**Column-mounted welding robot arm**

**Who and why**
- We build welding cells for small fabrication shops. They weld frames and tanks in several fixtures round one spot and can't find enough welders.
- They need a jointed robot arm that carries a MIG torch and is held up by one column on the shop floor.
- The first stations must go out this year, and our own fitters look after them.

**What it must do**
- Weld 1 m above the floor and up to 2.5 m from the column's axis, with the nozzle pointing straight down, anywhere within 280° round the column.
- Carry 6 kg at the tool flange, with its centre of gravity up to 100 mm in front of the face and 50 mm aside.
- Move to a fixture 90° away within 4 s.
- Come back to a taught seam within 0.3 mm.
- Weld at 300 A with 1.2 mm wire.
- Clean its gas nozzle without an operator.

**Limits**
- The column's foot stays within a 1 m square foundation.
- Whole station: at most 1,300 kg.
- Headroom under whatever carries the arm: at least 2.1 m, the arm and its hoses excepted.

**Fits to**
- Tools with the ISO 9409-1-40-4-M6 pattern.
- Our control cabinet: 200 V three-phase and 24 V.
- Shop air at 6 bar.

**Environment and safety**
- Spatter, grinding dust and welding fume, all day.
- If one of the large motions runs away at full speed, only cheap parts may suffer. Our fitters replace them on site within one shift.

**Volume and cost**
- 30 stations a year.
- Build cost: at most €45,000 a station, without cabinet and welding set.

# The design

**Getting a torch to 2.5 m**

One long arm on the column's head is the simplest layout. An arm of about 1.3 m from shoulder to wrist loads its shoulder with about 210 N·m by its own links. Twice as long and twice as heavy, it would need about 840 N·m before it lifts any payload. I keep the arm small and put it on a boom that slews, with the arm's first axis 1,500 mm from the column. A fixed boom would serve only the fixtures round its end.

The arm hangs under the boom. Standing on top, its shoulder would be 3.4 m up, and a wrist that reaches 1.29 m would never come down to a table. Hanging, the shoulder axis is 2,141 mm above the floor. The upper arm is 610 mm long and the forearm 670 mm, with a 110 mm offset at the elbow. Six axes let the torch take any angle.

**A column and boom sized by stiffness**

With the arm stretched outward, the column's head carries about 3.5 kN·m. That is only about 3 MPa in a 377 x 12 mm tube, so movement decides the size. Swinging the arm from outward to inward changes the moment by about 700 N·m. The tube then tilts by 700,000 × 2,377 / (210,000 × 2.29 × 10⁸) = 3.5 × 10⁻⁵ rad, or 0.1 mm at 2.9 m. A 20 mm wall would add about 160 kg and leave no room under the mass limit.

An arm stretched sideways twists the boom with about 350 N·m. Over 1.4 m an IPE 300 beam would turn by about 30 mrad in free torsion. A closed box of 10 mm plate, 210 x 300 mm, turns by 0.04 mrad. The box widens to 280 mm at the root, where the slewing drive stands inside it.

The floor plate is 900 mm square. The moment shifts the station's weight by 3.5 / 11.3 = 0.31 m, which stays inside the plate. Ten M24 anchors hold it against slewing and collisions.

**Slewing without play in the mesh**

A pinion of 28 teeth walks round a bought slewing ring of 86 teeth. A plain pinion needs some backlash, and 0.2 mm at the ring's 215 mm radius becomes 2.7 mm at the wrist. That rules it out for a 0.3 mm seam.

I split the pinion. Its loose half is pushed against the opposite flanks by six springs of 327 N at 46 mm radius: 6 × 327 × 0.046 × 86/28 = 277 N·m at the boom. Below that torque the mesh has no play, and the springs follow the ring's run-out. The reducer's own small play remains. Two motors working against each other would take up both, at the price of a second motor and reducer.

**What each axis needs and gets**

- **Slew:** about 600 kg·m² swings with the arm stretched. The 121:1 reducer gives 412 × 86/28 = 1,265 N·m, and I rate the axis at 1,200. It reaches 30°/s in about 0.3 s, so 90° takes about 3.3 s.
- **J1, waist:** no gravity load. Its 600 N·m peak brings about 37 kg·m² to 210°/s in roughly 0.25 s.
- **J2, shoulder:** (13 × 0.30 + 14 × 0.70 + 5 × 1.00 + 2 × 1.28 + 6 × 1.49) × 9.81 = about 300 N·m, against 410 rated.
- **J3, elbow:** about 100 N·m, against 160.
- **J4 to J6, wrist:** the payload asks for 12, 12 and 3 N·m, against 39, 16 and 7. J5 has the least to spare.

The link masses are estimates. J1 and J2 get cycloidal reducers, and J3 to J6 get strain wave units. All six have their own main bearings, so each link bolts straight to an output. The slew and J2 share one motor size, and so do J5 and J6, which keeps the spares few.

**Runaways that cost little**

The slew brings about 100 J to its stop, and the drive adds 2,000 / 0.28 × 0.02 = 143 J over 20 mm. A 330 J damper takes both.

Dampers of that size don't fit on the arm. J2 and J3 run onto thin aluminium cups that bear the drive's peak and fold beyond it. At J2 the peak is 800 / 0.095 = 8.4 kN, and the cup should fold at about 19 kN. At J1 a steel finger bends. J4 to J6 are limited by the controller alone.

**Leads that turn with the joints**

Lines rise inside the column and pass through the slewing ring into the boom. The arm's harness runs through hollow reducers at J1, J3 and J4, safe from spatter. J2's motor lies on its axis and leaves no bore, so there a conduit arches from shoulder to upper arm. Loose lengths of lead take the twist.

The wire feeder sits on the boom's nose, insulated from it by an acetal plate and bushes. A 95 mm² welding lead carries 300 A at 3.2 A/mm². The torch bracket puts the wire tip on J6's axis, so twisting the wrist turns the torch about the seam.

**Processes for 30 a year**

Column and boom are welded from S235: a sawn tube, and plates that are laser- or flame-cut and bent where needed. Faces that need accuracy, such as the column's flange and the boom's foot, are ground after welding.

Shoulder, upper arm, elbow and forearm are sand-cast in A356, and the base in iron. Milling can't hollow a closed arm in one piece, and 30 a year won't pay for die-casting tools. Sand casting asks for 1.5° of draft, 2.5 mm of stock on machined faces, and openings that hold the cores. Walls are 8 mm in the shoulder and upper arm and 6 mm in the forearm.

The arm's covers are sintered in PA12, which needs no mould. The gears I make are finish-hobbed last in pre-hardened 42CrMo4. Case-hardened and ground teeth would carry more, but the cost aim decides against two more operations on small batches.

**Building and servicing it**

The column is anchored first, then the ring and seat plate are bolted on, then the boom. Slew motor, reducer and pinion go in as one through a 200 mm hole in the boom's top, which passes the reducer's 190 mm flange. They come out the same way. Two jack screws push the drive into mesh, and a feeler checks it. The arm is built on the bench, raised against two side blocks and held by four M16 screws. The nozzle cleaner stands on a strut from the floor plate, so it can't shift against the column.

**Check against the brief**

- **Reach:** met, 2.78 m. With the nozzle vertical, the wrist centre is 233 mm above the tip and 242 mm further in: 1,500 + 120 + √(1,289² − 908²) + 242.
- **Range:** met for the swing, 320°. The nozzle cleaner takes up one place inside it, 1.1 m out and 0.83 m high; the buyer must be asked whether to spare it.
- **Payload:** met on the estimated masses.
- **90° in 4 s:** met by calculation, about 3.3 s.
- **0.3 mm at the seam:** to be tested, with the slew reducer's play included. At 2.5 m, 0.3 / 2,500 × 86/28 = 0.37 mrad at its shaft uses up the limit; its maker must state the play.
- **300 A:** met for the lead. The heating of its socket and of the 350 A air-cooled torch is to be tested. So is the feeding of 1.2 mm wire.
- **Nozzle cleaning:** the cleaner is 1.1 m from the column's axis, within reach. The cycle is to be tested.
- **Foot:** met, 900 mm.
- **Mass:** met, about 1,150 kg estimated.
- **Headroom:** met, 2,376 mm under the slewing dog. The rib that it runs against reaches down to 2,252 mm, close to the column.
- **Tool pattern, 200 V, 24 V and 6 bar:** met by four M6 on a 40 mm circle, 200 V motors and a cleaner for 24 V and 6 bar.
- **Spatter and dust:** to be tested. The nylon covers near the arc are the doubtful part; if they burn, aluminium must replace them.
- **Runaway and one-shift repair:** to be tested, after working out whether J1's finger and the cups absorb a full-speed arm. The J3 cups can be changed only with the elbow unbolted; if that outlasts a shift, the hub needs an opening for them.
- **Cost:** not costed; every part must be priced against €45,000. Sand castings, sintered covers, hobbed gears and shared motors serve it.
- **First stations this year:** not shown. Suppliers of castings, reducers and slewing ring must give delivery times.

Two more weak spots stay open. A hard J1 start exceeds the 277 N·m preload, so the ring's mesh has play during fast moves, though not at welding pace. J1's torque must be capped near a seam, or the springs made stronger. The slew pinion's unground teeth are the most highly stressed, at an estimated 760 MPa of contact stress, and their wear must be watched. Their life is to be calculated before release; if it's short, they must be case-hardened and ground.

design.py (build123d, millimetres) builds the pieces and their assembly, and ends with product, the parts list, where each made piece names the folder of its shop programs. Its other words: bodies: what moves as one, the first standing still; joins: how the copies of a body hold; joints: a tree, each at 0 in the pose drawn; couples: gears, screws, belts and cables; followers: pushed along until they touch; springs: their two ends; cables: drawn only; order: each copy with the way it comes from, and how far; show: about six seconds of the product at work; stands: false if it is held, hung or bolted down; mounted: what a wall, door or bench holds; yearly: how many are made in a year; spec: the ratings, loads, sizes and flows of such a product; drives: what moves each axis; tools: tool points with their payload. Part 1 of 6:

FILE: design.py
"""Six-axis welding arm hanging from a slewing boom on a floor column."""

import math
from bisect import bisect
from functools import cache
from itertools import accumulate
from types import SimpleNamespace as Sizes

from build123d import *


def polar(r, angle):
    return r * math.cos(math.radians(angle)), r * math.sin(math.radians(angle))


def circle_of(d, count, start=0):
    return [polar(d / 2, start + 360 * k / count) for k in range(count)]


def mirrored(*spots):
    return [(x, side * y) for x, y in spots for side in (1, -1)]


def corners_of(x, y):
    return mirrored((x, y), (-x, y))


def radial(r, angle, z, x=0, y=0):
    """A face on a round about (x, y) that looks outward."""
    return Plane(Vector(x, y, z) + Vector(polar(r, angle)), polar(1, angle + 90), polar(1, angle))


# Shop standards
PITCH = {3: 0.5, 4: 0.7, 5: 0.8, 6: 1, 8: 1.25, 10: 1.5, 12: 1.75, 16: 2}
CLEAR = {3: 3.4, 4: 4.5, 5: 5.5, 6: 6.6, 8: 9, 10: 11, 12: 13.5, 16: 17.5}
CAP_HEAD = {3: (5.5, 2.5), 4: (7, 3), 5: (8.5, 4), 6: (10, 5), 8: (13, 6), 10: (16, 8), 12: (18, 10), 16: (24, 14)}
BUTTON_HEAD = {3: (5.7, 2), 4: (7.6, 2.5), 5: (9.5, 3), 6: (10.5, 4), 8: (14, 5)}
KEY = {8: (2, 1), 11: (4, 1.8), 14: (5, 2.3), 19: (6, 2.8), 38: (6, 2.8), 40: (4, 1.8), 50: (14, 3.8), 55: (8, 3.3)}  # DIN 6885 keys, smaller on hollow shafts: width, depth in the hub
LEAD_IN = 0.5
PLAY = 0.04  # comes off each spigot
PRESS = {11: -0.02, 14: -0.02, 38: 0.04, 40: 0.04, 50: 0.04, 55: 0.04, 70: 0}  # by bore: pinions slide on the motors, the large gears are warmed and shrunk on
GROOVE_W, GROOVE_DEPTH, MOTOR_SEAT = 2.8, 1.6, 4.2  # each squeezes its O-ring by 20%
DRAFT = math.tan(math.radians(1.5))
STOCK = 2.5  # on the machined faces of castings
NIPPLE_THREAD, DRAIN_THREAD, PORT_THREAD_L = 6, 8, 10  # each gear room is filled at a nipple and emptied at a drain plug
VENT = Sizes(thread=6, d=4.5, seat=11, seat_depth=1.2, cord=1.5)  # at J1 to J3 air and old grease leave beyond the reducer, through its output and the link
MARK_D, MARK_DEPTH = 3, 1  # two dimples line up at each joint's zero and tell the encoder's turn

# Column
FLOOR_SIDE, FLOOR_T = 900, 35
ANCHORS = corners_of(390, 390) + [(390, 0), (-390, 0)] + corners_of(160, 390)
ANCHOR_HOLE, ANCHOR_WASHER = 30, (72, 5)  # the 28 mm masonry drill passes the plate, and the mortar fills the gap round the M24 stud; ISO 7093 washer
TUBE_D, TUBE_WALL, TUBE_TOP = 377, 12, 2412
RIB_COUNT, RIB_T, RIB_TOP, RIB_KNEE, RIB_TOP_R, RIB_FOOT_R = 8, 20, 855, 480, 252, 312
PANEL_HEIGHTS, COLUMN_WINDOW = (1045, 2095), (130, 220, 25)  # on the far side: the inlets, and a hand hole under the slewing ring
PANEL_T, PANEL_H, PANEL_ARC, PANEL_SCREWS = 6, 280, 64, corners_of(27, 115)  # angles and heights from a panel's middle
INLET_SPOTS, POWER_INLET = [(13.5 * k, z) for z, row in ((85, (0, -1, 1)), (-68, (0,)), (35, (-1, 1)), (-15, (-1, 1)), (35, (0,))) for k in row], 3
SOCKET_THREAD, SOCKET_PITCH, SOCKET_TAIL, PLUG_L = 25, 1.5, 12, 84
POWER = Sizes(shell=50.8, nut=56.5, flange=57.2, flange_t=4, tail=47, hole=48, screws=corners_of(22.2, 22.2))  # MIL-DTL-5015 size 32 box receptacle on its gasket
POWER_FLAT, POWER_FLAT_DEPTH = (80, 60, 7), 2.5  # milled on the rolled panel
FLANGE_D, FLANGE_T, FLANGE_BORE = 470, 19, 340
FLANGE_BOLTS = circle_of(430, 12, 15)
ADAPTER_T, ADAPTER_BORE = 24, 150
SPILL = Sizes(at=268, z=8, r=219, d=4.5, depth=20, thread=6, tube=6, stands=7, drop=18)  # spent grease leaves the ring gear's room by an elbow and a short tube
SPILL_SEAT = radial(FLANGE_D / 2, SPILL.at, SPILL.z)
RING_Z = TUBE_TOP + FLANGE_T + ADAPTER_T
COLUMN_TURN = -8  # of the floor plate against the boom
CLEANER_X, CLEANER_Z, CLEANER_W, CLEANER_H, CLEANER_DECK = 20, 560, 152, 272, 204
CLEANER_DEPTH, CLEANER_BACK, REAMER_AT, HOLDER_D, HOLDER_FLOOR, HOLDER_TOP = 92, 60, (80, 0), 42, 192, 254
CLAMP_SCREWS, REAMER_SCREWS, SIDE_UNIT_SCREWS = [(-21, 235), (21, 235)], mirrored((REAMER_AT[0], 13)), [(112, 22), (112, 70)]
STAND_Y, STAND_T, STRUT, STRUT_MEETS = -365, 12, Sizes(side=80, wall=4, r=8), 120  # a strut at 45 degrees holds the cleaner out within the torch's reach
STAND_RUN = CLEANER_Z + STRUT_MEETS - FLOOR_T - STAND_T
STAND_FOOT, STAND_FOOT_SCREWS, STAND_HEAD, STAND_HEAD_SCREWS = (160, 140), corners_of(62, 50), (148, 170), corners_of(56, 60)
STAND_SCREWS = [(CLEANER_X + x, STAND_Y + y) for x, y in STAND_FOOT_SCREWS]
CLEANER_SCREWS = [(x, STRUT_MEETS + y) for x, y in STAND_HEAD_SCREWS]

# Slew drive
RING = Sizes(module=5, teeth=86, width=41, race=336, bore=250, height=51, bolt_seat=28, inner_seat=19)
SEAT_Z, SEAT_T, SEAT_BORE, FOOT_T = RING_Z + RING.height, 24, 150, 15
RING_OUTER_BOLTS, RING_INNER_BOLTS = circle_of(380, 20, 6), circle_of(290, 20, 9)
RING_OUTER_DOWELS, RING_INNER_DOWELS, RING_DOWEL_D, RING_DOWEL_L = circle_of(380, 2, 51), circle_of(290, 2, 54), 10, 30
RING_SLOT_L, RING_SLOT_DEPTH = 13, RING_DOWEL_L / 2 + 1  # each race has one dowel in a hole, and one in a slot that points at it
ACCESS_D, OUTER_ACCESS, INNER_ACCESS = 20, mirrored(polar(190, 72)), circle_of(290, 20, 17)  # slewing brings each race bolt to a hole: outer from above, inner from the column
BACKLASH = 0.04  # modules, off each gear; all are finish-hobbed in pre-hardened steel, with no quench after it, instead of being hardened and ground
SLEW_PINION = Sizes(module=5, teeth=28, width=25, bore=50, hub_d=69.9, length=38, recess_d=72, recess=9)
# The pinion is split. Six springs of 327 N turn its loose part against the ring's other flanks, so the boom has no play up to 275 N m
PRELOAD_GEAR = Sizes(module=SLEW_PINION.module, teeth=SLEW_PINION.teeth, width=SLEW_PINION.length - SLEW_PINION.width - 0.2, bore=70)
SPRING = Sizes(count=6, r=46, d=14, wire=2.5, coils=4, free=25, fitted=20, pocket=7.2)
SETTING_PINS = circle_of(100, 2, 30)  # pins hold the two parts in line while they slide into mesh, and are then drawn from below
COLLAR_D, COLLAR_T = 96, 3
PINION_X = RING.module * (RING.teeth + SLEW_PINION.teeth) / 2
PINION_Z = RING_Z + 5
MESH_LASH = 0.2  # the keyed part's backlash, gauged at the ring's high spot
DRIVE_X = PINION_X - (2 * BACKLASH * RING.module - MESH_LASH) / (2 * math.tan(math.radians(20)))
PRELOAD_TURN = math.degrees(2 * MESH_LASH / (SLEW_PINION.module * SLEW_PINION.teeth))
PRELOAD_RANGE = [-PRELOAD_TURN, math.degrees((SPRING.free - SPRING.fitted) / SPRING.r)]  # from in line with the keyed part until the springs are slack
GAUGE_AT = polar(RING.module * RING.teeth / 2, 90)  # a feeler reaches the mesh from below, through both flanges
DRIVE_PLATE = Sizes(room=2, opening=166, screws=mirrored((12, 100), (-50, 100)), hole=15, counterbore=27, head_seat=16,
                    outline=[(0, 0, 96), (-50, -100, 14), (12, -100, 14), (78, -45, 20), (78, 45, 20), (12, 100, 14), (-50, 100, 14)])
JACK_X, JACK_SCREWS, JACK_L = DRIVE_X + 98, [(y, FOOT_T / 2) for y in (-35, 35)], 20  # they push the drive plate into mesh from outside, and back it up
END_PLATE_D, END_PLATE_T, END_PLATE_SCREWS = 66, 4, circle_of(26, 2, 90)
SLEW_REDUCER = Sizes(pilot=160, pilot_l=14, flange=190, flange_t=16, body=138, length=150, bolts=circle_of(175, 8, 22.5))  # the pinion passes the pilot's bore
# 2.5 degrees past each limit a dog under the seat plate meets a damper on a rib of the column: 100 J and the drive's peak push are taken up in 20 mm with 22 kN
STOP_R, STOP_Z = 280, TUBE_TOP - 9
STOP_RIB = Sizes(at=60, t=25, r=300, drop=160)
SLEW_BUFFER = Sizes(d=54, height=47, stud=12, stud_l=12)
SLEW_DOG = Sizes(at=108, w=100, t=60, h=130, tooth_h=62, meets=17.5, screws=mirrored((STOP_R, 36)), dowels=mirrored((STOP_R, 13)))
FLAG_AT, FLAG_RISE = RING_OUTER_BOLTS[17], 7  # this bolt stands proud and trips a sensor 1 degree past each limit
RACE_BOLTS = [spot for spot in RING_OUTER_BOLTS if spot != FLAG_AT]
SWITCHES, SWITCH_DROP = mirrored(polar(math.hypot(*FLAG_AT), 16)), 2
GREASE_AT, RACE_PORTS = polar(RING.module * RING.teeth / 2, 96.5), mirrored((0, 160))  # over the teeth, and into the raceway
GUARD_T, GUARD_H, GUARD_R, CUP_R, RIM_T = 3, 40, 224, 86, 8
GUARD_FROM, GUARD_ARC, CUP_ARC, CUP_RIM_ARC = 15.8, 164, 270, 256  # the ring guard comes off sideways in two halves, the pinion's cup downward
GUARD_LUG = Sizes(w=30, h=60, hole=9, angle=-40, drop=26)
GUARD_SCREWS, CUP_SCREWS = mirrored(*(polar(216, angle) for angle in (50, 78, 125))), [polar(102, angle) for angle in (-65, 0, 65)]

# Boom
SEAT_OUTLINE = [(-240, -132), (-140, -245), (308, -245), (436, -120), (436, 120), (308, 245), (-140, 245), (-240, 132)]
SEAT_BOLTS = mirrored((-62, 212), (12, 212), (163, 212), (237, 212), (-172, 165), (350, 165))
SEAT_DOWELS = mirrored((88, 212))
FOOT_TOP = SEAT_Z + SEAT_T + FOOT_T
PLATE_T, PLATE_BEND = 10, 15
BOOM_Z, BOOM_H, ROOT_HALF, TIP_HALF = 2645, 300, 140, 105
NOSE_X, NOSE_H, NOSE_TOP_X, NARROW_X, WIDE_X, SIDE_END_X = -1640, 165, -1525, -840, -725, 290
PEDESTAL_X, PEDESTAL_REACH, PEDESTAL_HALF, PEDESTAL_H = -100, 110, 70, BOOM_Z - FOOT_TOP
TAIL_REACH, TAIL_HALF = 118, 100
HAND_HOLES = [(-16, ROOT_HALF, 30), (-1027, TIP_HALF, 0)]  # x, the boom's half width there, angle of the first screw
HAND_HOLE_D, COVER_D, COVER_T, COVER_PCD = 120, 165, 4, 144
MOTOR_HOLE_D, MOTOR_COVER_D, MOTOR_COVER_SCREWS = 200, 236, circle_of(218, 6, 30)  # motor, reducer and pinion lift out here as one
CLAMP_XS, CLAMP_FEET, CLAMP_FOOT_T, BOOM_FLOOR = (-200, -1040), mirrored((0, 72)), 8, 78
WELDING_LEAD_D = 19  # H01N2-D, 95 mm2
LANES = {-50: 8, -32: WELDING_LEAD_D, -10: 20, 12: 12, 30: 12, 50: 10}  # y and diameter of the lines in the boom
HATCH_W, HATCH_H, HATCH_T, HATCH_SCREWS = 96, 280, 2, corners_of(39, 125) + corners_of(39, 45)
DIAPHRAGM_T, ROOT_DIAPHRAGMS, TIP_DIAPHRAGM_X = 8, (-260, -690), -1360
LOWER_OUTLET_X, UPPER_OUTLET_X, OUTLET_D = -1178, -1130, 80
BOOM_RADIUS, PAD_T, PAD_THREAD, BLOCK_THREAD = 1500, 44, 30, 11
MOUNT_Z = BOOM_Z - PAD_T
BLOCK_X, BLOCK_W, BLOCK_H, BLOCK_T, BLOCK_DROP = 90, 40, 62, 16, 22
BLOCK_SCREWS = [(-10, 20), (10, 20)]
FEEDER_Z, FEEDER_PLATE, FEEDER_PLATE_T, FEEDER_SCREWS = 2715, (160, 140), 12, corners_of(66, 40)
FEEDER_FOOT_T, INSULATOR = 8, Sizes(bore=8.4, d=12, flange=20, flange_t=3)  # plate and bushes keep the welding circuit off the earthed boom

J2_HEIGHT, J2_OFFSET, UPPER_ARM_L, J4_OFFSET, FOREARM_L, FLANGE_L = 460, 120, 610, 110, 670, 100
POSE = {"E1": SLEW_DOG.at - STOP_RIB.at - COLUMN_TURN - 180, "J1": -37, "J2": -10, "J3": -18.5, "J4": 0, "J5": -62, "J6": 0}
LIMITS = {"E1": (-160, 160), "J1": (-170, 170), "J2": (-100, 150), "J3": (-215, 70), "J4": (-190, 190), "J5": (-140, 140), "J6": (-360, 360)}

# Servo motors with standard flanges; their shaft ends are made to order
MOTOR_1500 = Sizes(side=110, corner=148, pilot=95, pcd=130, screw=8, flange=12, stator=95, brake=28, encoder=22, shaft=19, reach=35, key=20)
MOTOR_1000 = Sizes(side=80, corner=104, pilot=70, pcd=90, screw=5, flange=8, stator=100, brake=32, encoder=22, shaft=11, reach=28, key=11)
MOTOR_600 = Sizes(side=60, corner=80, pilot=50, pcd=70, screw=4, flange=7, stator=80, brake=28, encoder=20, shaft=14, reach=23, key=18)
MOTOR_400 = Sizes(side=60, corner=80, pilot=50, pcd=70, screw=4, flange=7, stator=55, brake=28, encoder=20, shaft=14, reach=24, key=18)
MOTOR_100 = Sizes(side=40, corner=54, pilot=30, pcd=46, screw=3, flange=5, stator=50, brake=25, encoder=17, shaft=8, reach=21, key=10)
MOTOR_100_ANGLED = Sizes(**vars(MOTOR_100), hood=5.5)  # its low angled plugs lay the leads along the frame

# Cycloidal reducers at J1 and J2 and a strain wave unit at J3, measured from the case's mounting face toward the output
SPIGOT_L, OUTPUT_SEAT = 6, 3
J1_REDUCER = Sizes(ratio=32.5, flange=210, flange_t=18, body=210, body_l=46, spigot=170, output=160, length=52, bore=42, hub=55, hub_l=19, journal=62,
                   screw=8, screws=circle_of(192, 12), bolt=10, bolts=circle_of(110, 8, 22.5), dowels=[(55, 0), polar(55, 135)], vent=Sizes(r=68, at=-90, rise=9, skin=121.3))
J2_REDUCER = Sizes(ratio=121, flange=159, flange_t=22, body=134, body_l=52, spigot=114, output=118, length=57, bore=0, hub=28, hub_l=15, journal=28,
                   screw=6, screws=circle_of(147, 12), bolt=10, bolts=circle_of(90, 8, 22.5), dowels=[(-45, 0)], vent=Sizes(r=50, at=225, rise=6.5, skin=89.5))
J3_REDUCER = Sizes(ratio=100, flange=142, flange_t=12, body=110, body_l=37, spigot=114, output=96, length=42, bore=32, hub=40, hub_l=17, journal=46,
                   screw=5, screws=circle_of(132, 12, 15), bolt=8, bolts=circle_of(72, 6, 30), dowels=[(-36, 0), polar(36, 60)], vent=Sizes(r=36, at=240, rise=5, skin=81.9))
DOWEL_D, DOWEL_L, PIN_D, PIN_L = 6, 16, 4, 10
GUIDE_L = 24  # the two dowels of J1 and of J3 centre the link before the sleeve reaches its seal
CLOCKING_HOLE_D = 6.2  # at J1 to J3 the output's spigot locates the link, so its dowels have play and only clock it
WASHER = {8: (8.4, 16, 1.6), 10: (10.5, 20, 2), 12: (13, 24, 2.5)}  # ISO 7089
WAVE_RATIO = 50

# Spur gears
J1_PINION, J1_GEAR = Sizes(module=1.5, teeth=18, width=12, bore=11, neck=13, neck_d=22), Sizes(module=1.5, teeth=62, width=12, bore=J1_REDUCER.hub)
J3_PINION, J3_GEAR = Sizes(module=1, teeth=34, width=10, bore=14, neck=10, neck_d=24), Sizes(module=1, teeth=56, width=10, bore=J3_REDUCER.hub)
J4_PINION, J4_GEAR = Sizes(module=1, teeth=44, width=10, bore=14, neck=11, neck_d=24), Sizes(module=1, teeth=66, width=10, bore=38)
J1_CENTRES, J3_CENTRES, J4_CENTRES = (a.module * (a.teeth + b.teeth) / 2 for a, b in ((J1_PINION, J1_GEAR), (J3_PINION, J3_GEAR), (J4_PINION, J4_GEAR)))

# Base and J1: z runs from the mounting face along J1
BASE_SIDE, BASE_FLANGE_T, BASE_H, BASE_WALL, BASE_CEILING, BASE_BACK = 270, 22, 192, 9, 173, -135
BASE_BOLTS = corners_of(110, 110)
BASE_OUTLINE = [(0, 0, 126), (-126.5, 58, 14), (-126.5, -58, 14)]
BASE_ROOM = [(0, 0, 126 - BASE_WALL), (-112, 46, 14), (-112, -46, 14)]
BASE_SPOT_FACE, BOLT_SPOT_FACE, J1_PINION_HOLE = 132, 28, 32
BASE_PADS = [(-26, 136), (26, 136)]
BASE_LEDGE = Sizes(r=123, at=138, depth=12)  # the rear corners step back beside the lug that carries the stop
BOX_Z, BOX_W, BOX_H, BOX_DEPTH, BOX_WALL, BOX_ROOM = 96, 116, 130, 38, 7, (96, 118, 7)
BOX_SCREWS = corners_of(53, 45)
POWER_SOCKET, SIGNAL_SOCKET = (20, -31), (24, 30)  # two sizes, so the plugs cannot be swapped
GLAND_SEAT, GLAND_THREAD = radial(125, -20, 40), 12
BOARD_X, BOARD_W, BOARD_L, BOARD_T, BOARD_GAP = -24, 44, 104, 1.6, 6
BOARD_SCREWS, BOARD_PLUG_Y, HOLDER_PEGS = corners_of(17, 47), 35, mirrored((0, 8.5))
J1_FACE = BASE_H - OUTPUT_SEAT + J1_REDUCER.length
NECK_D, GEAR_CASE_H, GEAR_ROOM_D, GEAR_ROOM_H = 226, 35, 156, 21
NECK_Z = J1_FACE + GEAR_CASE_H
NECK_BOLTS = [spot for spot in J1_REDUCER.screws if spot[0] > -J1_CENTRES]
CASE_BOLTS = [spot for spot in J1_REDUCER.screws if spot not in NECK_BOLTS]
NECK_DOWELS, NECK_FLANGE_T = circle_of(192, 2, 105), 23
EYE_SEAT = Plane(Plane.YZ.location * radial(NECK_D / 2, 255, NECK_Z + 11).location)  # an M8 hole for a lifting eye
J1_BUFFER_AT, J1_BUFFER = (-120, 0), Sizes(d=22, height=22, stud=16, stud_l=20)  # the dog meets it at 171 degrees
DOG_FACE, DOG_T, DOG_SCREWS = 108, 20, [(-20, 0), (20, 0)]
FINGER_W, FINGER_L = 15, 64  # the dog's finger holds the drive's peak; in a runaway it bends, takes up the energy, and is replaced
J1_PORTS = Sizes(inlet=radial(NECK_D / 2, 45, 14), drain=radial(NECK_D / 2, 195, 14), depth=38)
BASE_MARK, DOG_MARK = radial(121.3, 0, 180), Plane((0, 6 - FINGER_L, DOG_T))
J1_SLEEVE, J3_SLEEVE = Sizes(d=40, bore=33, length=101, press=0.08, seat=14, nose=36.8), Sizes(d=30, bore=23, length=82, press=0.06, seat=12, nose=27)
SLEEVE_TAPER, SLEEVE_TRACK = 5, 22  # the nose leads the seal's lip on as ISO 6194 asks; so much of the sleeve is hardened
HARNESS_CLAMP_AT = (30, 0)
J1_SEAL, J2_SEAL, J3_SEAL, J4_SEAL = (40, 52, 7), (28, 40, 7), (30, 40, 7), (38, 50, 7)

# Shoulder: x along J1, y forward, z along J2 toward the upper arm; outlines are circles (x, y, radius) with tangents between
SHOULDER_OUTLINE = [(J2_HEIGHT, J2_OFFSET, 92), (318, 122, 22), (316, -94, 22), (425, -52, 64)]
SHOULDER_RIM, SHOULDER_SIDE, WALL, RIM_W = -85, 50, 8, 13
SHOULDER_STEP = 301
SHOULDER_COVER = Sizes(depth=68, rim=[(J2_HEIGHT, J2_OFFSET, 89), (322, 123, 20), (322, -93, 20), (425, -52, 61)],
                       crown=[(J2_HEIGHT, J2_OFFSET, 80), (338, 128, 22), (338, -64, 22), (425, -36, 52)],
                       screws=[(J2_HEIGHT, 203), (543, J2_OFFSET), (470, -84), (330, -107), (307, 10), (335, 145)])
J2_MOTOR_FACE, J2_FACE, J2_WELL_D = 5, 25, 164
TIE_AT, TIE_W, TIE_T, TIE_PATH, TIE_SCREWS = (330, -112.5, -50), 36, 4, [(11, 2), (-14, 2), (-14, 62)], [(-9, 0), (9, 0)]
HARNESS_PORT, PORT_D, CONDUIT_D, CONDUIT_GLAND = (319, 28), 32, 28, Sizes(bore=24, tail=10, thread=13, floor=6, height=30)  # a conduit with M32 glands carries the harness round J2
BUNDLE = [(12, 0, -4.5), (8, 0, 6.2), (3, 7, 2), (3, -7, 2)]  # diameter and place of each lead in it: power, encoders, two earths
# Just past each limit of J2 and J3 the link meets a thin aluminium cup end on. It bears the drive's peak; in a runaway it folds up, takes the energy, and is replaced
OVERRUN = 2.5
J2_BUFFER = Sizes(d=24, wall=1.5, height=34, floor=3, screw=6, thread=10.5)  # 19 kN over 22 mm
J3_BUFFER = Sizes(d=12, wall=1.5, height=18, floor=2, screw=4, thread=7.1)  # 10 kN over 11 mm
J2_STOPS = [Sizes(at=LIMITS["J2"][0] - OVERRUN, side=-1, along=165, flank=80, backing=20), Sizes(at=LIMITS["J2"][1] + OVERRUN, side=1, along=95, flank=75, backing=34)]
J2_STOP_Z, J2_STOP_W, ABUTMENT_TOP = 72, 34, 88
J2_PORTS = Sizes(inlet=radial(91.7, 105, 16.5, J2_HEIGHT, J2_OFFSET), drain=radial(91.7, 15, 16.5, J2_HEIGHT, J2_OFFSET), depth=46)
SHOULDER_MARK, J2_HUB_MARK = radial(90.9, 110, 42, J2_HEIGHT, J2_OFFSET), radial(88.8, 110, 63)

# Upper arm: x from J2 to J3, y forward, z along the axes; rows are x, y0, y1, z0, z1, fullness, parting
ARM_PARTING = 106
ARM_ROWS = [(x, y0, y1, z0, z1, 5, ARM_PARTING) for x, y0, y1, z0, z1 in (
    (0, -84, 84, 60, 126), (60, -86, 77, 60, 126), (115, -82, 68, 60, 127), (200, -72, 59, 62, 129), (315, -61, 54, 65, 132),
    (430, -57, 53, 68, 135), (520, -62, 60, 70, 137), (570, -69, 68, 70, 137), (UPPER_ARM_L, -74, 74, 70, 137))]
J2_HUB = Sizes(x=0, r=90, inner=56, outer=130, well=80, web=95, face=J2_FACE + J2_REDUCER.length, reducer=J2_REDUCER)
ELBOW_SIDE = 62
J3_HUB = Sizes(x=UPPER_ARM_L, r=82, inner=66, outer=141, well=73, web=114, face=ELBOW_SIDE + J3_REDUCER.length, reducer=J3_REDUCER)
HUB_OPENING, CAP_D, CAP_H, CAP_T, J2_CAP_T, CAP_SCREWS = 120, 150, 20, 3, 5, circle_of(136, 4, 45)
CORE_HOLES, CORE_HOLE_D, PLUG_AT = [(190, -10), (445, 0)], 25, (125, -48)
LUG_AT, LUG_FOOT, LUG_TOP = (425, 76), ARM_PARTING - 14, ARM_PARTING + 10
# J3's stop lies in the hub's well: a ring under all the reducer's screws has a tooth, and a block that is let into the well's floor carries the two buffers
J3_STOP_R, J3_STOP_W, J3_STOP_Z = 64.5, 15, 89.5
J3_FLANK = (360 - LIMITS["J3"][1] + LIMITS["J3"][0] - 2 * OVERRUN) / 4  # from the middle of tooth or block to the middle of the buffer between them
J3_DOG = Sizes(bore=J3_REDUCER.body + 0.2, at=210, t=8, seat=2.8, tooth_h=22)
J3_BLOCK = Sizes(at=J3_DOG.at + 180 + sum(LIMITS["J3"]) / 2, arc=92, t=8, sunk=4, seat=4.5, stem_h=22, screws=mirrored(polar(J3_STOP_R, 33), polar(J3_STOP_R, 45)))
SIGHT_D, SIGHT_HOLES = 7, [radial(J3_HUB.r, J3_BLOCK.at + side * J3_FLANK, J3_STOP_Z, UPPER_ARM_L) for side in (1, -1)]  # a crushed buffer is seen here

# Elbow: x from J3 toward J4, y along the forearm, z along J3
ELBOW_OUTLINE = [(0, 0, 73), (55, -46, 34), (164, -42, 32), (180, 60, 17), (60, 59.5, 17)]
ELBOW_RIM_OUTLINE = [(0, 0, 62), (55, -46, 30), (164, -42, 28), (180, 60, 13), (60, 59.5, 13)]
ELBOW_RIM, ELBOW_FRONT, ELBOW_FRONT_WALL, J3_MOTOR_FACE, J3_GEAR_FLOOR, J3_PINION_HOLE = -100, 70, 14, 32, 44, 38
ELBOW_COVER = Sizes(depth=38, rim=[(0, 0, 61), (55, -46, 29), (164, -42, 27), (178, 56, 14)],
                    crown=[(8, 0, 46), (58, -44, 24), (160, -38, 22), (172, 52, 14)],
                    screws=[(-55, 0), (55, -69), (185, -36), (183, 60), (105, 60), (30, 57)], plugs=[(103, 42)])
ELBOW_FACET = Plane(Pos(3, 0, -ELBOW_COVER.depth) * Rot(0, 27, 0))  # the cover slopes away over J3
ELBOW_MOUNTS = [(z, x) for z in (-70, 10) for x in (90, 130)]  # for the milling fixture, plugged afterwards
ELBOW_PLUGS = [(*spot, y) for spot, y in zip(ELBOW_MOUNTS, (-74.5, -72.5, -76.5, -74.5))]  # flush with the drafted wall
JUNCTION_AT, JUNCTION_SCREWS = (140, -38), [(-25, 0), (25, 0)]
J3_PORTS = Sizes(inlet=radial(72.4, 120, 49), drain=radial(72.4, 240, 49), depth=18)
J3_HUB_MARK, ELBOW_MARK = radial(80.8, 100, 73, UPPER_ARM_L), radial(72.7, 100, 57)

# J4: x along J3, z along the forearm
J4_OUTLINE = [(-96, -62, 18), (61, -62, 18), (61, 72, 26), (-96, 72, 26)]
J4_SCREWS, J4_DOWELS = mirrored((48, 49), (-46, 49), (-82, 49)), mirrored((-64, 49))
J4_ADAPTER_T, J4_ROOM, J4_CASE_T, J4_CASE_L, J4_BOSS_D, J4_WELL_D = 12, 17, 22, 52, 120, 112
J4_BODY_T, J4_PINION_HOLE = 40, 46.5
J4_COLLAR_H, J4_COLLAR_GROOVE = 8, J4_CASE_T + 2.4  # a collar in the well seals on the reducer's body, outside its pilot and screws
J4_FACE = ELBOW_FRONT + J4_ADAPTER_T + J4_CASE_T
J4_REDUCER = Sizes(pilot=68, body=86, body_l=22, flange=110, length=32, spigot=76, hub=38, bore=27, screws=circle_of(77, 8, 22.5), bolts=circle_of(100, 8, 22.5))
J4_SLEEVE = Sizes(d=25, bore=22, length=73, flange=58, flange_t=3, pilot_l=3, screws=circle_of(48, 3))  # turns with the forearm and keeps the leads off the fast shaft
J4_PORTS = Sizes(inlet=radial(62, -90, 9), drain=radial(72, 90, 9), depth=30)
J4_CASE_MARK = radial(J4_BOSS_D / 2, 90, 47)

# Forearm: x along J4 from J3, y along J5
FOREARM_ROOT, FOREARM_FLANGE_T, FOREARM_WALL = J4_FACE + J4_REDUCER.length, 11, 6
FOREARM_ROWS = [(x, -y, y, -z, z, n, 0) for x, y, z, n in ((142, 42, 42, 2), (300, 40, 40, 2), (420, 38, 38, 2), (455, 39, 40, 2.3), (492, 44, 46, 3.2), (526, 46, 48, 4))]
WRIST_OUTLINE = [(FOREARM_L, 0, 47), (516, 26, 26), (514, 0, 26), (516, -26, 26)]
CHEEK_OUT, CHEEK_IN, FORK_ROOT = 50, 38, FOREARM_L - 102
WRIST_COVER = Sizes(depth=27, rim=[(0, 0, 46), (-154, 26, 25), (-154, -26, 25)], crown=[(0, 0, 42), (-146, 22, 24), (-146, -22, 24)],
                    screws=mirrored((-26, 41.5), (-66, 42.5), (-106, 44), (-146, 45), (-175, 20)), plugs=[(20, 0), (-150, 0)])
BELT_CENTRES, BELT_PITCH, BELT_W, MOTOR_PULLEY, WRIST_PULLEY, PULLEY_L = 141, 3, 9, 20, 28, 12
J5_PLATE, J5_PLATE_T, J5_PLATE_SCREWS = (50, 74), 3, corners_of(12, 30)
J5_REDUCER = Sizes(spigot=62, flange=78, flange_t=6, output=50, pilot=14, screws=circle_of(70, 6, 30), bolts=circle_of(24, 6), dowel=(0, 19))
TRUNNION = Sizes(flange=58, flange_t=5, pilot=38, bore=18, screws=circle_of(48, 4, 45))
WRIST_BEARING = (25, 37, 7)  # 6805-2RS in an H7 seat; it is greased for life, and its seals keep the welding dust out of itself and the wrist
FOREARM_MARKS = [Plane((FOREARM_ROOT + 5, 0, J4_REDUCER.flange / 2)), Plane((FOREARM_L, 42, WRIST_OUTLINE[0][2]))]

# Wrist and torch: x along J5, z along J6 from the wrist centre
WRIST_SIDE, WRIST_ROOM, WRIST_BACK, WRIST_FRONT, WRIST_CAP_T = 72, 52, -80, 48, 3
WRIST_SCREWS = corners_of(29, 29)
J6_REDUCER = Sizes(motor_face=24, spigot=66, flange_t=6, nose=62, nose_end=78, output=40, face=83, bolts=circle_of(17, 6), dowel=(0, 15))
TOOL = Sizes(d=62, register=50, bore=25, floor=90, bolts=circle_of(40, 4, 45), dowel=(0, -20))  # ISO 9409-1-40-4-M6
WRIST_MARK, TOOL_MARK = radial(WRIST_SIDE / 2, 90, 0, 27), radial(TOOL.d / 2, 0, 84)
BRACKET_W, BRACKET_L, BRACKET_WEB, BRACKET_FOOT = 44, 56, 16, 10
TORCH_AT, TORCH_TILT, TORCH_D, COLLAR_L, NECK_BEND = (106, 195), 24, 28, 30, 22
COLLAR_SCREWS = [(22, -7), (22, 7)]
TORCH_CABLE_D = 22

# M6 earth screws
FLOOR_EARTH, SEAT_EARTH, NECK_EARTH, HUB_EARTH, PANEL_EARTH = (0, 260), (110, 20), (52, 18), (-22, -8), (-15, -75)


# ---------------------------------------------------------------- features

def level(z, x=0, y=0):
    """A face that looks along +z."""
    return Plane((x, y, z), (1, 0, 0), (0, 0, 1))


def outline(points):
    """A face through corners (x, y) or (x, y, radius)."""
    edges, ends = [], []
    for before, corner, after in zip(points[-1:] + points[:-1], points, points[1:] + points[:1]):
        at = Vector(corner[:2])
        if len(corner) < 3:
            ends.append((at, at))
            continue
        u, v = (Vector(before[:2]) - at).normalized(), (Vector(after[:2]) - at).normalized()
        half, r = math.acos(u.dot(v)) / 2, corner[2]
        ends.append((at + u * (r / math.tan(half)), at + v * (r / math.tan(half))))
        edges.append(Edge.make_three_point_arc(ends[-1][0], at + (u + v).normalized() * (r / math.sin(half) - r), ends[-1][1]))
    edges += [Edge.make_line(a[1], b[0]) for a, b in zip(ends, ends[1:] + ends[:1])]
    return Face(Wire(edges))


def oblong(w, h, r, x=0, y=0):
    return outline([(x + i * w / 2, y + j * h / 2, r)[:3 if r else 2] for i, j in ((-1, -1), (1, -1), (1, 1), (-1, 1))])


def hull(circles, inset=0):
    """A face round circles (x, y, radius), listed anticlockwise, with tangents between them."""
    circles = [(Vector(x, y), r - inset) for x, y, r in circles]
    pairs = list(zip(circles, circles[1:] + circles[:1]))
    normals = [math.degrees(math.atan2((b - a).Y, (b - a).X) - math.acos((ra - rb) / (b - a).length)) for (a, ra), (b, rb) in pairs]
    edges = []
    for k, ((a, ra), (b, rb)) in enumerate(pairs):
        sweep = (normals[k] - normals[k - 1]) % 360
        edges.append(Edge.make_three_point_arc(*(a + Vector(polar(ra, normals[k - 1] + sweep * f)) for f in (0, 0.5, 1))))
        edges.append(Edge.make_line(a + Vector(polar(ra, normals[k])), b + Vector(polar(rb, normals[k]))))
    return Face(Wire(edges))


def sector(inner, outer, arc, at=0):
    """A face between two radii, its middle at an angle."""
    a, b = ([polar(r, at + k * arc / 2) for k in (-1, 0, 1)] for r in (inner, outer))
    return Face(Wire([Edge.make_three_point_arc(*a), Edge.make_three_point_arc(*b), Edge.make_line(a[0], b[0]), Edge.make_line(a[2], b[2])]))


def wedge(inner, outer, angle, gap):
    """A stop's tooth on +x: each flank lies square to a buffer, a gap short of the radius at that angle."""
    half = [(x, (x * math.sin(math.radians(angle)) - gap) / math.cos(math.radians(angle))) for x in (outer, inner)]
    return outline(half + [(x, -y) for x, y in half[::-1]])


def strip(path, t, r):
    """The section of a plate bent along a centre line, with inside radius r."""
    points = [Vector(p) for p in path]
    ways = [(b - a).normalized() for a, b in zip(points, points[1:])]
    sides = {1: [], -1: []}
    for at, u, v in zip(points, ways[:1] + ways, ways + ways[-1:]):
        mitre, turn = Vector(0, 0, 1).cross(u + v) / (1 + u.dot(v)), u.cross(v).Z
        for side, corners in sides.items():
            corner = at + mitre * (side * t / 2)
            corners.append((corner.X, corner.Y, r if turn * side > 0 else r + t)[:3 if abs(turn) > 1e-6 else 2])
    return outline(sides[-1] + sides[1][::-1])


def slab(face, z0, z1, on=Plane.XY, mode=Mode.ADD):
    """Extrudes a face between two heights above a plane."""
    extrude(on.offset(z0) * face, amount=z1 - z0, dir=on.z_dir, mode=mode)


def drafted(levels, on=Plane.XY):
    """A solid through faces at heights: (z, face), ..."""
    return Solid.make_loft([on.offset(z) * face.outer_wire() for z, face in levels], ruled=True)


def spun(half_section):
    return Solid.revolve(Plane.XZ * outline(half_section), 360, Axis.Z)


def turned(half_section, on=Plane.XY, spots=((0, 0),), mode=Mode.ADD):
    """Revolves a half section (r, z) about the plane's normal at each spot."""
    solid = spun(half_section)
    add([on.location * Pos(*spot) * solid for spot in spots], mode=mode)


def rod(d, z0, z1, on=Plane.XY, spots=((0, 0),), mode=Mode.ADD):
    turned([(0, z0), (d / 2, z0), (d / 2, z1), (0, z1)], on, spots, mode)


def holes(d, z0, z1, on=Plane.XY, spots=((0, 0),)):
    rod(d, z0, z1, on, spots, Mode.SUBTRACT)


def seat(d, mouth, floor, on=Plane.XY, spots=((0, 0),)):
    """A bored seat with a lead-in at its mouth."""
    lead = math.copysign(LEAD_IN, floor - mouth)
    turned([(0, mouth), (d / 2 + LEAD_IN, mouth), (d / 2, mouth + lead), (d / 2, floor), (0, floor)], on, spots, Mode.SUBTRACT)


def blind(d, core, extra, mouth, end, on, spots, tip=140):
    way = math.copysign(1, end - mouth)
    point = core / 2 / math.tan(math.radians(tip / 2))
    turned([(0, mouth), (d / 2, mouth), (d / 2, end), (core / 2, end), (core / 2, end + way * extra), (0, end + way * (extra + point))], on, spots, Mode.SUBTRACT)


def tapped(d, mouth, end, on=Plane.XY, spots=((0, 0),)):
    """Blind threads, drilled three pitches deeper."""
    blind(d, round(d - PITCH[d], 1), 3 * PITCH[d], mouth, end, on, spots)


def reamed(d, mouth, end, on=Plane.XY, spots=((0, 0),)):
    """Blind dowel holes, drilled a little deeper."""
    blind(d, d - 0.2, 1.5, mouth, end, on, spots)


def grease_ports(ports):
    for d, on in ((NIPPLE_THREAD, ports.inlet), (DRAIN_THREAD, ports.drain)):
        blind(d, round(d - PITCH[d], 1), ports.depth - PORT_THREAD_L, 1, -PORT_THREAD_L, on, [(0, 0)], 118)


def vent_spots(unit):
    return [polar(unit.vent.r, unit.vent.at)]


def vent_mouth(unit, face):
    return Plane(face.location * radial(unit.vent.skin, unit.vent.at, unit.vent.rise).location)


def vent_depth(unit):
    return unit.vent.skin - unit.vent.r + VENT.d


def grease_vent(unit, face):
    """A way from the face that a reducer's output lies on to a plug in the link's skin."""
    holes(VENT.seat, 0, VENT.seat_depth, face, vent_spots(unit))
    holes(VENT.d, 0, unit.vent.rise, face, vent_spots(unit))
    blind(VENT.thread, VENT.thread - PITCH[VENT.thread], vent_depth(unit) - PORT_THREAD_L, 1, -PORT_THREAD_L, vent_mouth(unit, face), [(0, 0)], 118)


def zero_marks(*faces):
    for on in faces:
        turned([(0, 1), (MARK_D / 2, 1), (MARK_D / 2, -MARK_DEPTH), (0, -MARK_DEPTH - 0.3 * MARK_D)], on, mode=Mode.SUBTRACT)


def key(d, z0, z1):
    width, depth = KEY[d]
    slab(oblong(depth + 1.8, width - PLAY, 0, d / 2 + depth / 2 - 1.1), z0, z1)


def keyway(d, z0, z1):
    width, depth = KEY[d]
    slab(oblong(d / 2 + depth, width, 0, (d / 2 + depth) / 2), z0, z1, mode=Mode.SUBTRACT)


def toothed(gear):
    """A 20 degree involute spur gear's face, with a tooth on +x and the root curve that a hob leaves."""
    pitch_r = gear.module * gear.teeth / 2
    base, root, tip = pitch_r * math.cos(math.radians(20)), pitch_r - 1.25 * gear.module, pitch_r + gear.module
    involute = lambda r: math.tan(math.acos(base / r)) - math.acos(base / r)
    half = lambda r: math.degrees((math.pi / 2 - BACKLASH) / gear.teeth + involute(pitch_r) - involute(max(r, base)))
    nose, foot = 0.3 * gear.module, []
    depth = 1.25 * gear.module - nose
    land = gear.module * (math.pi / 4 + BACKLASH / 2) - depth * math.tan(math.radians(20)) - nose / math.cos(math.radians(20))
    for slant in map(math.radians, (0, 25, 45, 60, 70)):
        roll = depth * math.tan(slant)
        x, y = roll + nose * math.sin(slant), pitch_r - depth - nose * math.cos(slant)
        foot.append((math.hypot(x, y), 180 / gear.teeth - math.degrees(math.atan2(x, y) - (roll - land) / pitch_r)))
    low = foot.pop()[0]
    radii, step, edges = [low + (tip - low) * (k / 4) ** 1.5 for k in range(5)], 360 / gear.teeth, []
    for k in range(gear.teeth):
        at = lambda r, angle: Vector(polar(r, k * step + angle))
        for side in (-1, 1):
            edges.append(Edge.make_spline([at(r, side * half(r)) for r in radii]))
            edges.append(Edge.make_spline([at(r, side * angle) for r, angle in foot + [(low, half(low))]]))
        edges.append(Edge.make_three_point_arc(at(tip, -half(tip)), at(tip, 0), at(tip, half(tip))))
        edges.append(Edge.make_three_point_arc(at(*foot[0]), at(root, step / 2), at(root, step - foot[0][1])))
    return Face(Wire(edges))


def edges_at(part, z):
    return part.edges().filter_by(lambda e: all(abs(e.position_at(f).Z - z) < 1e-3 for f in (0, 0.3, 0.6)))


def oval(x, y0, y1, z0, z1, fullness, mid):
    """A link's outline across x: fullness 2 is an ellipse, 6 nearly square; both halves lean in from the parting."""
    y, half, edges = (y0 + y1) / 2, (y1 - y0) / 2, []
    for high in (z1 - mid, z0 - mid):
        lean = DRAFT * abs(high)
        turns = [k * math.pi / 400 for k in range(401)]
        rise = [abs(math.sin(t)) ** (2 / fullness) if 0 < k < 400 else 0 for k, t in enumerate(turns)]
        fine = [Vector(x, y + (half - lean * r) * math.copysign(abs(math.cos(t)) ** (2 / fullness), math.cos(t)), mid + high * r) for t, r in zip(turns, rise)]
        run = [0, *accumulate((b - a).length for a, b in zip(fine, fine[1:]))]
        spots = [(bisect(run, s) - 1, s) for s in (run[-1] * k / 12 for k in range(1, 12))]
        points = [fine[0], *(fine[i] + (fine[i + 1] - fine[i]) * ((s - run[i]) / (run[i + 1] - run[i])) for i, s in spots), fine[-1]]
        ways = [Vector(0, -lean, way * high).normalized() * (run[-1] / 12) for way in (1, -1)]
        edges.append(Edge.make_spline(points, ways, parameters=list(range(13)), scale=False))
    return Wire(edges)


def sculpted(rows, wall=0, count=16):
    """A smooth solid through the rows, sampled at even steps; with a wall, the room inside it."""
    rows = [(x, y0 + wall, y1 - wall, z0 + wall, z1 - wall, n, mid) for x, y0, y1, z0, z1, n, mid in rows]
    rates = [[(v - u) / (b[0] - a[0]) for u, v in zip(a, b)] for a, b in zip(rows, rows[1:])]
    slopes = [rates[0], *([2 * p * q / (p + q) if p * q > 0 else 0 for p, q in zip(a, b)] for a, b in zip(rates, rates[1:])), rates[-1]]
    sections = []
    for i in range(count):
        x = rows[0][0] + (rows[-1][0] - rows[0][0]) * i / (count - 1)
        k = min(bisect([row[0] for row in rows], x), len(rows) - 1) - 1
        h = rows[k + 1][0] - rows[k][0]
        t = (x - rows[k][0]) / h
        sections.append(oval(*((1 + 2 * t) * (1 - t) ** 2 * a + t * (1 - t) ** 2 * h * p + t * t * (3 - 2 * t) * b + t * t * (t - 1) * h * q
                               for a, b, p, q in zip(rows[k], rows[k + 1], slopes[k], slopes[k + 1]))))
    return Solid.make_loft(sections)


# ---------------------------------------------------------------- column

def make_floor_plate():
    with BuildPart() as plate:
        slab(oblong(FLOOR_SIDE, FLOOR_SIDE, 40), 0, FLOOR_T)
        holes(ANCHOR_HOLE, 0, FLOOR_T, spots=ANCHORS)
        holes(20, 0, FLOOR_T)  # drain
        holes(10, 0, FLOOR_T, spots=STAND_SCREWS)
        holes(6, 0, FLOOR_T, spots=[FLOOR_EARTH])
    return plate.part


PANEL_THREADS = [radial(TUBE_D / 2, 90 + angle, height + z - FLOOR_T) for height in PANEL_HEIGHTS for angle, z in PANEL_SCREWS]
WINDOW_FACES = [radial(TUBE_D / 2, 90, height - FLOOR_T) for height in PANEL_HEIGHTS]


def make_column_tube():
    with BuildPart() as tube:
        with BuildSketch():
            Circle(TUBE_D / 2)
            Circle(TUBE_D / 2 - TUBE_WALL, mode=Mode.SUBTRACT)
        extrude(amount=TUBE_TOP - FLOOR_T)
        for face in WINDOW_FACES:
            slab(oblong(*COLUMN_WINDOW), -3 * TUBE_WALL, 0, face, Mode.SUBTRACT)
        for face in PANEL_THREADS:
            holes(6, -2 * TUBE_WALL, 1, face)
    return tube.part


def on_panel(angle, z):
    return radial(TUBE_D / 2 + PANEL_T, PANEL_ARC / 2 + angle, PANEL_H / 2 + z)


SOCKET_SEATS = [on_panel(*spot) for k, spot in enumerate(INLET_SPOTS) if k != POWER_INLET]
POWER_SEAT = on_panel(*INLET_SPOTS[POWER_INLET]).offset(-POWER_FLAT_DEPTH)


def make_column_cover():
    with BuildPart() as cover:
        add(rolled_shell(TUBE_D / 2, PANEL_T, PANEL_H, PANEL_ARC))
        for spot in PANEL_SCREWS:
            holes(CLEAR[6], -2 * PANEL_T, 1, on_panel(*spot))
    return cover.part


def make_inlet_panel():
    with BuildPart() as panel:  # its sockets are wired before it is screwed on
        add(make_column_cover())
        for face in SOCKET_SEATS:
            holes(SOCKET_THREAD, -2 * PANEL_T, 1, face)
        slab(oblong(*POWER_FLAT), 0, PANEL_T, POWER_SEAT, Mode.SUBTRACT)
        holes(POWER.hole, -2 * PANEL_T, 0, POWER_SEAT)
        holes(4, -2 * PANEL_T, 0, POWER_SEAT, POWER.screws)
        holes(6, -2 * PANEL_T, 1, on_panel(*PANEL_EARTH))
    return panel.part


def make_foot_rib():
    foot, top = RIB_FOOT_R - TUBE_D / 2, RIB_TOP_R - TUBE_D / 2
    with BuildPart() as rib:  # the clipped corner clears the tube's weld
        slab(outline([(20, 0), (foot, 0), (foot, RIB_KNEE - FLOOR_T, 200), (top, RIB_TOP - FLOOR_T, 5), (0, RIB_TOP - FLOOR_T), (0, 20)]), 0, RIB_T)
    return rib.part


def make_column_flange():
    with BuildPart() as flange:
        rod(FLANGE_D, 0, FLANGE_T)
        holes(FLANGE_BORE, 0, FLANGE_T)
        holes(CLEAR[16], 0, FLANGE_T, spots=FLANGE_BOLTS)
        holes(ACCESS_D, 0, FLANGE_T, spots=[GAUGE_AT])
    return flange.part


def dowel_slot(x, y):
    return Pos(x, y) * SlotOverall(RING_SLOT_L, RING_DOWEL_D + PLAY, math.degrees(math.atan2(y, x))).face()


RING_OUTER_SLOT, RING_INNER_SLOT = dowel_slot(*RING_OUTER_DOWELS[1]), dowel_slot(*RING_INNER_DOWELS[1])

def make_adapter_flange():
    with BuildPart() as flange:
        rod(FLANGE_D, 0, ADAPTER_T)
        holes(ADAPTER_BORE, 0, ADAPTER_T)
        holes(16, 0, ADAPTER_T, spots=FLANGE_BOLTS)
        holes(12, 0, ADAPTER_T, spots=RING_OUTER_BOLTS)
        holes(RING_DOWEL_D + PLAY, 0, ADAPTER_T, spots=RING_OUTER_DOWELS[:1])
        slab(RING_OUTER_SLOT, ADAPTER_T - RING_SLOT_DEPTH, ADAPTER_T, mode=Mode.SUBTRACT)
        holes(ACCESS_D, 0, ADAPTER_T, spots=[*INNER_ACCESS, GAUGE_AT])
        holes(SPILL.d, SPILL.z, ADAPTER_T, spots=[polar(SPILL.r, SPILL.at)])
        blind(SPILL.thread, SPILL.thread - PITCH[SPILL.thread], SPILL.depth - PORT_THREAD_L, 1, -PORT_THREAD_L, SPILL_SEAT, [(0, 0)], 118)
    return flange.part


def make_stop_rib():
    wall, rim, top = TUBE_D / 2, FLANGE_D / 2 + 2, FLANGE_T - 1
    with BuildPart() as rib:  # y is up from the flange's underside; the clipped corner clears the flange's weld
        slab(outline([(wall, -STOP_RIB.drop), (wall + 30, -STOP_RIB.drop, 5), (STOP_RIB.r, -45, 20), (STOP_RIB.r, top, 5), (rim, top), (rim, 0), (wall + 15, 0), (wall, -15)]), 0, STOP_RIB.t)
        holes(SLEW_BUFFER.stud, 0, STOP_RIB.t, spots=[(STOP_R, STOP_Z - TUBE_TOP)])
    return rib.part


STRUT_L = math.hypot(STAND_RUN, STAND_RUN)


def make_cleaner_stand():
    side, room = STRUT.side, STRUT.side - 2 * STRUT.wall
    with BuildPart() as strut:
        slab(oblong(side, side, STRUT.r), -side, STRUT_L + side, Plane.YZ)
        slab(oblong(room, room, STRUT.r - STRUT.wall), -side, STRUT_L + side, Plane.YZ, Mode.SUBTRACT)
        slab(outline([(side, -side), (STRUT_L - side, -side), (STRUT_L + side, side), (-side, side)]), -side, side, mode=Mode.INTERSECT)
    return strut.part


def stand_plate(size, screw, screws):
    with BuildPart() as plate:
        slab(oblong(*size, 8), 0, STAND_T)
        holes(CLEAR[screw], 0, STAND_T, spots=[*screws, (0, 0)])  # the middle one vents the strut
    return plate.part


def make_stand_foot():
    return stand_plate(STAND_FOOT, 10, STAND_FOOT_SCREWS)


def make_stand_head():
    return stand_plate(STAND_HEAD, 8, STAND_HEAD_SCREWS)


# ---------------------------------------------------------------- slew drive

SLEW_DOG_SEAT = Plane(Rot(0, 0, SLEW_DOG.at))


def seat_blank(t):
    """The outline that seat plate and foot plate share, with the ear that the stop dog hangs from."""
    slab(outline([(*corner, 6) for corner in SEAT_OUTLINE]), 0, t)
    slab(oblong(SLEW_DOG.t + 40, SLEW_DOG.w + 20, 6, STOP_R - 14), 0, t, SLEW_DOG_SEAT)
    holes(CLEAR[16], 0, t, SLEW_DOG_SEAT, SLEW_DOG.screws)
    holes(ACCESS_D, 0, t, spots=OUTER_ACCESS)


def make_seat_plate():
    drive = level(0, DRIVE_X)
    with BuildPart() as plate:
        seat_blank(SEAT_T)
        holes(SEAT_BORE, 0, SEAT_T)
        holes(DRIVE_PLATE.opening, 0, SEAT_T, drive)
        holes(DRIVE_PLATE.hole, 0, SEAT_T, drive, DRIVE_PLATE.screws)  # wide, so that the drive plate can shift
        holes(DRIVE_PLATE.counterbore, 0, DRIVE_PLATE.head_seat, drive, DRIVE_PLATE.screws)
        holes(12, 0, SEAT_T, spots=RING_INNER_BOLTS)
        holes(RING_DOWEL_D + PLAY, 0, SEAT_T, spots=RING_INNER_DOWELS[:1])
        slab(RING_INNER_SLOT, 0, RING_SLOT_DEPTH, mode=Mode.SUBTRACT)
        holes(12 + PLAY, 0, SEAT_T, SLEW_DOG_SEAT, SLEW_DOG.dowels)
        holes(16, 0, SEAT_T, spots=SEAT_BOLTS)
        holes(12, 0, SEAT_T, spots=SEAT_DOWELS + SWITCHES)
        holes(6, 0, SEAT_T, spots=[SEAT_EARTH, GREASE_AT, *RACE_PORTS])
        holes(6, 0, SEAT_T, level(0, PINION_X), CUP_SCREWS)
        holes(CLEAR[6], 0, SEAT_T, spots=GUARD_SCREWS)
    return plate.part


DRIVE_BORE = [(SLEW_REDUCER.pilot / 2, 0), (SLEW_REDUCER.pilot / 2, FOOT_T - LEAD_IN), (SLEW_REDUCER.pilot / 2 + 0.2, FOOT_T)]


def make_drive_plate():
    with BuildPart() as plate:  # carries the slew reducer; it slides on the seat plate to set the mesh, and is clamped from below
        slab(hull(DRIVE_PLATE.outline), 0, FOOT_T)
        turned([(0, 0), *DRIVE_BORE, (0, FOOT_T)], mode=Mode.SUBTRACT)
        holes(8, 0, FOOT_T, spots=SLEW_REDUCER.bolts)
        holes(12, 0, FOOT_T, spots=DRIVE_PLATE.screws)
    return plate.part


SLEW_DOG_BAR = oblong(SLEW_DOG.t, SLEW_DOG.w, 0, STOP_R)
SLEW_DOG_TOOTH = wedge(STOP_R - SLEW_DOG.t / 2, STOP_R + SLEW_DOG.t / 2, SLEW_DOG.meets, STOP_RIB.t / 2 + SLEW_BUFFER.height)


def make_slew_dog():
    with BuildPart() as dog:  # the dowels take the blow, the screws its moment
        slab(SLEW_DOG_BAR, SLEW_DOG.tooth_h - SLEW_DOG.h, 0)
        slab(SLEW_DOG_TOOTH, -SLEW_DOG.h, SLEW_DOG.tooth_h - SLEW_DOG.h)
        tapped(16, 0, -30, spots=SLEW_DOG.screws)
        reamed(12, 0, -15, spots=SLEW_DOG.dowels)
    return dog.part


def gear_ends(gear):
    """Where the bore begins and ends."""
    return getattr(gear, "recess", 0) - getattr(gear, "neck", 0), getattr(gear, "length", gear.width)


def grub_seat(z):
    """A set screw's axis, opposite the key."""
    return Plane((0, 0, z), z_dir=(-1, 0, 0))


def gear_section(gear, grind=0):
    """A gear's turned blank, with stock in the bore for grinding."""
    tip, bore = gear.module * (gear.teeth / 2 + 1), (gear.bore - PRESS[gear.bore]) / 2 - grind
    low, high = gear_ends(gear)
    mouth = (gear.bore - PRESS[gear.bore]) / 2 + 0.4
    under = [(gear.recess_d / 2, low), (gear.recess_d / 2, 0)] if low > 0 else [(gear.neck_d / 2, low), (gear.neck_d / 2, 0)] if low else []
    over = [(gear.hub_d / 2, gear.width), (gear.hub_d / 2, high - LEAD_IN), (gear.hub_d / 2 - LEAD_IN, high)] if low > 0 else []
    return [(bore, low + mouth - bore), (mouth, low), *under, (tip, 0), (tip, gear.width), *over, (mouth, high), (bore, high - mouth + bore)]


def spur_gear(gear):
    low, high = gear_ends(gear)
    with BuildPart() as wheel:
        slab(toothed(gear), min(low, 0), high)
        turned([(r + (r > gear.module * gear.teeth / 2), z) for r, z in gear_section(gear)], mode=Mode.INTERSECT)
        if gear.bore in KEY:
            keyway(gear.bore, low, high)
        if low < 0:
            holes(3, 0, gear.neck_d, grub_seat(low / 2))
    return wheel.part


def spring_pockets(side, turn=0):
    """Half of each spring's room. The spring bears on the end at that side, which is widened to give it a flat seat."""
    end, length = side * SPRING.fitted / 2, SPRING.free + 1
    room = oblong(SPRING.d + 2, length, 3, SPRING.r, end - side * length / 2) + oblong(SPRING.d + 6, 7, 3, SPRING.r, end - side * 3.5)
    return [Rot(0, 0, turn + 360 * k / SPRING.count) * room.face() for k in range(SPRING.count)]


PINION_POCKETS, PRELOAD_POCKETS = spring_pockets(-1), spring_pockets(1, -PRELOAD_TURN)


def split_pinion_part(gear, pockets, face):
    with BuildPart() as part:
        add(spur_gear(gear))
        for pocket in pockets:
            slab(pocket, face - SPRING.pocket, face + SPRING.pocket, mode=Mode.SUBTRACT)
        holes(DOWEL_D + PLAY, 0, gear.width, spots=SETTING_PINS)
    return part.part


def make_slew_pinion():
    return split_pinion_part(SLEW_PINION, PINION_POCKETS, SLEW_PINION.width)


def make_preload_gear():
    return split_pinion_part(PRELOAD_GEAR, PRELOAD_POCKETS, 0)


def make_preload_spring():
    return ring(SPRING.d - 2 * SPRING.wire, SPRING.d, SPRING.fitted)


def make_pinion_collar():
    with BuildPart() as collar:
        add(ring(SLEW_PINION.bore + 0.5, COLLAR_D, COLLAR_T))
        width, depth = KEY[SLEW_PINION.bore]
        slab(oblong(2 * depth + 2, width + 0.4, 0, SLEW_PINION.bore / 2), 0, COLLAR_T, mode=Mode.SUBTRACT)  # for the shaft's key
    return collar.part


def make_pinion_end_plate():
    with BuildPart() as plate:
        rod(END_PLATE_D, 0, END_PLATE_T)
        holes(CLEAR[8], 0, END_PLATE_T, spots=END_PLATE_SCREWS)
    return plate.part


def make_guard_rim():
    with BuildPart() as rim:  # turned over, it serves the other half
        slab(sector(GUARD_R - 22, GUARD_R + 8, GUARD_ARC, GUARD_FROM + GUARD_ARC / 2), 0, RIM_T)
        holes(6, 0, RIM_T, spots=GUARD_SCREWS[::2])
        holes(9, 0, RIM_T, spots=[GREASE_AT])
    return rim.part
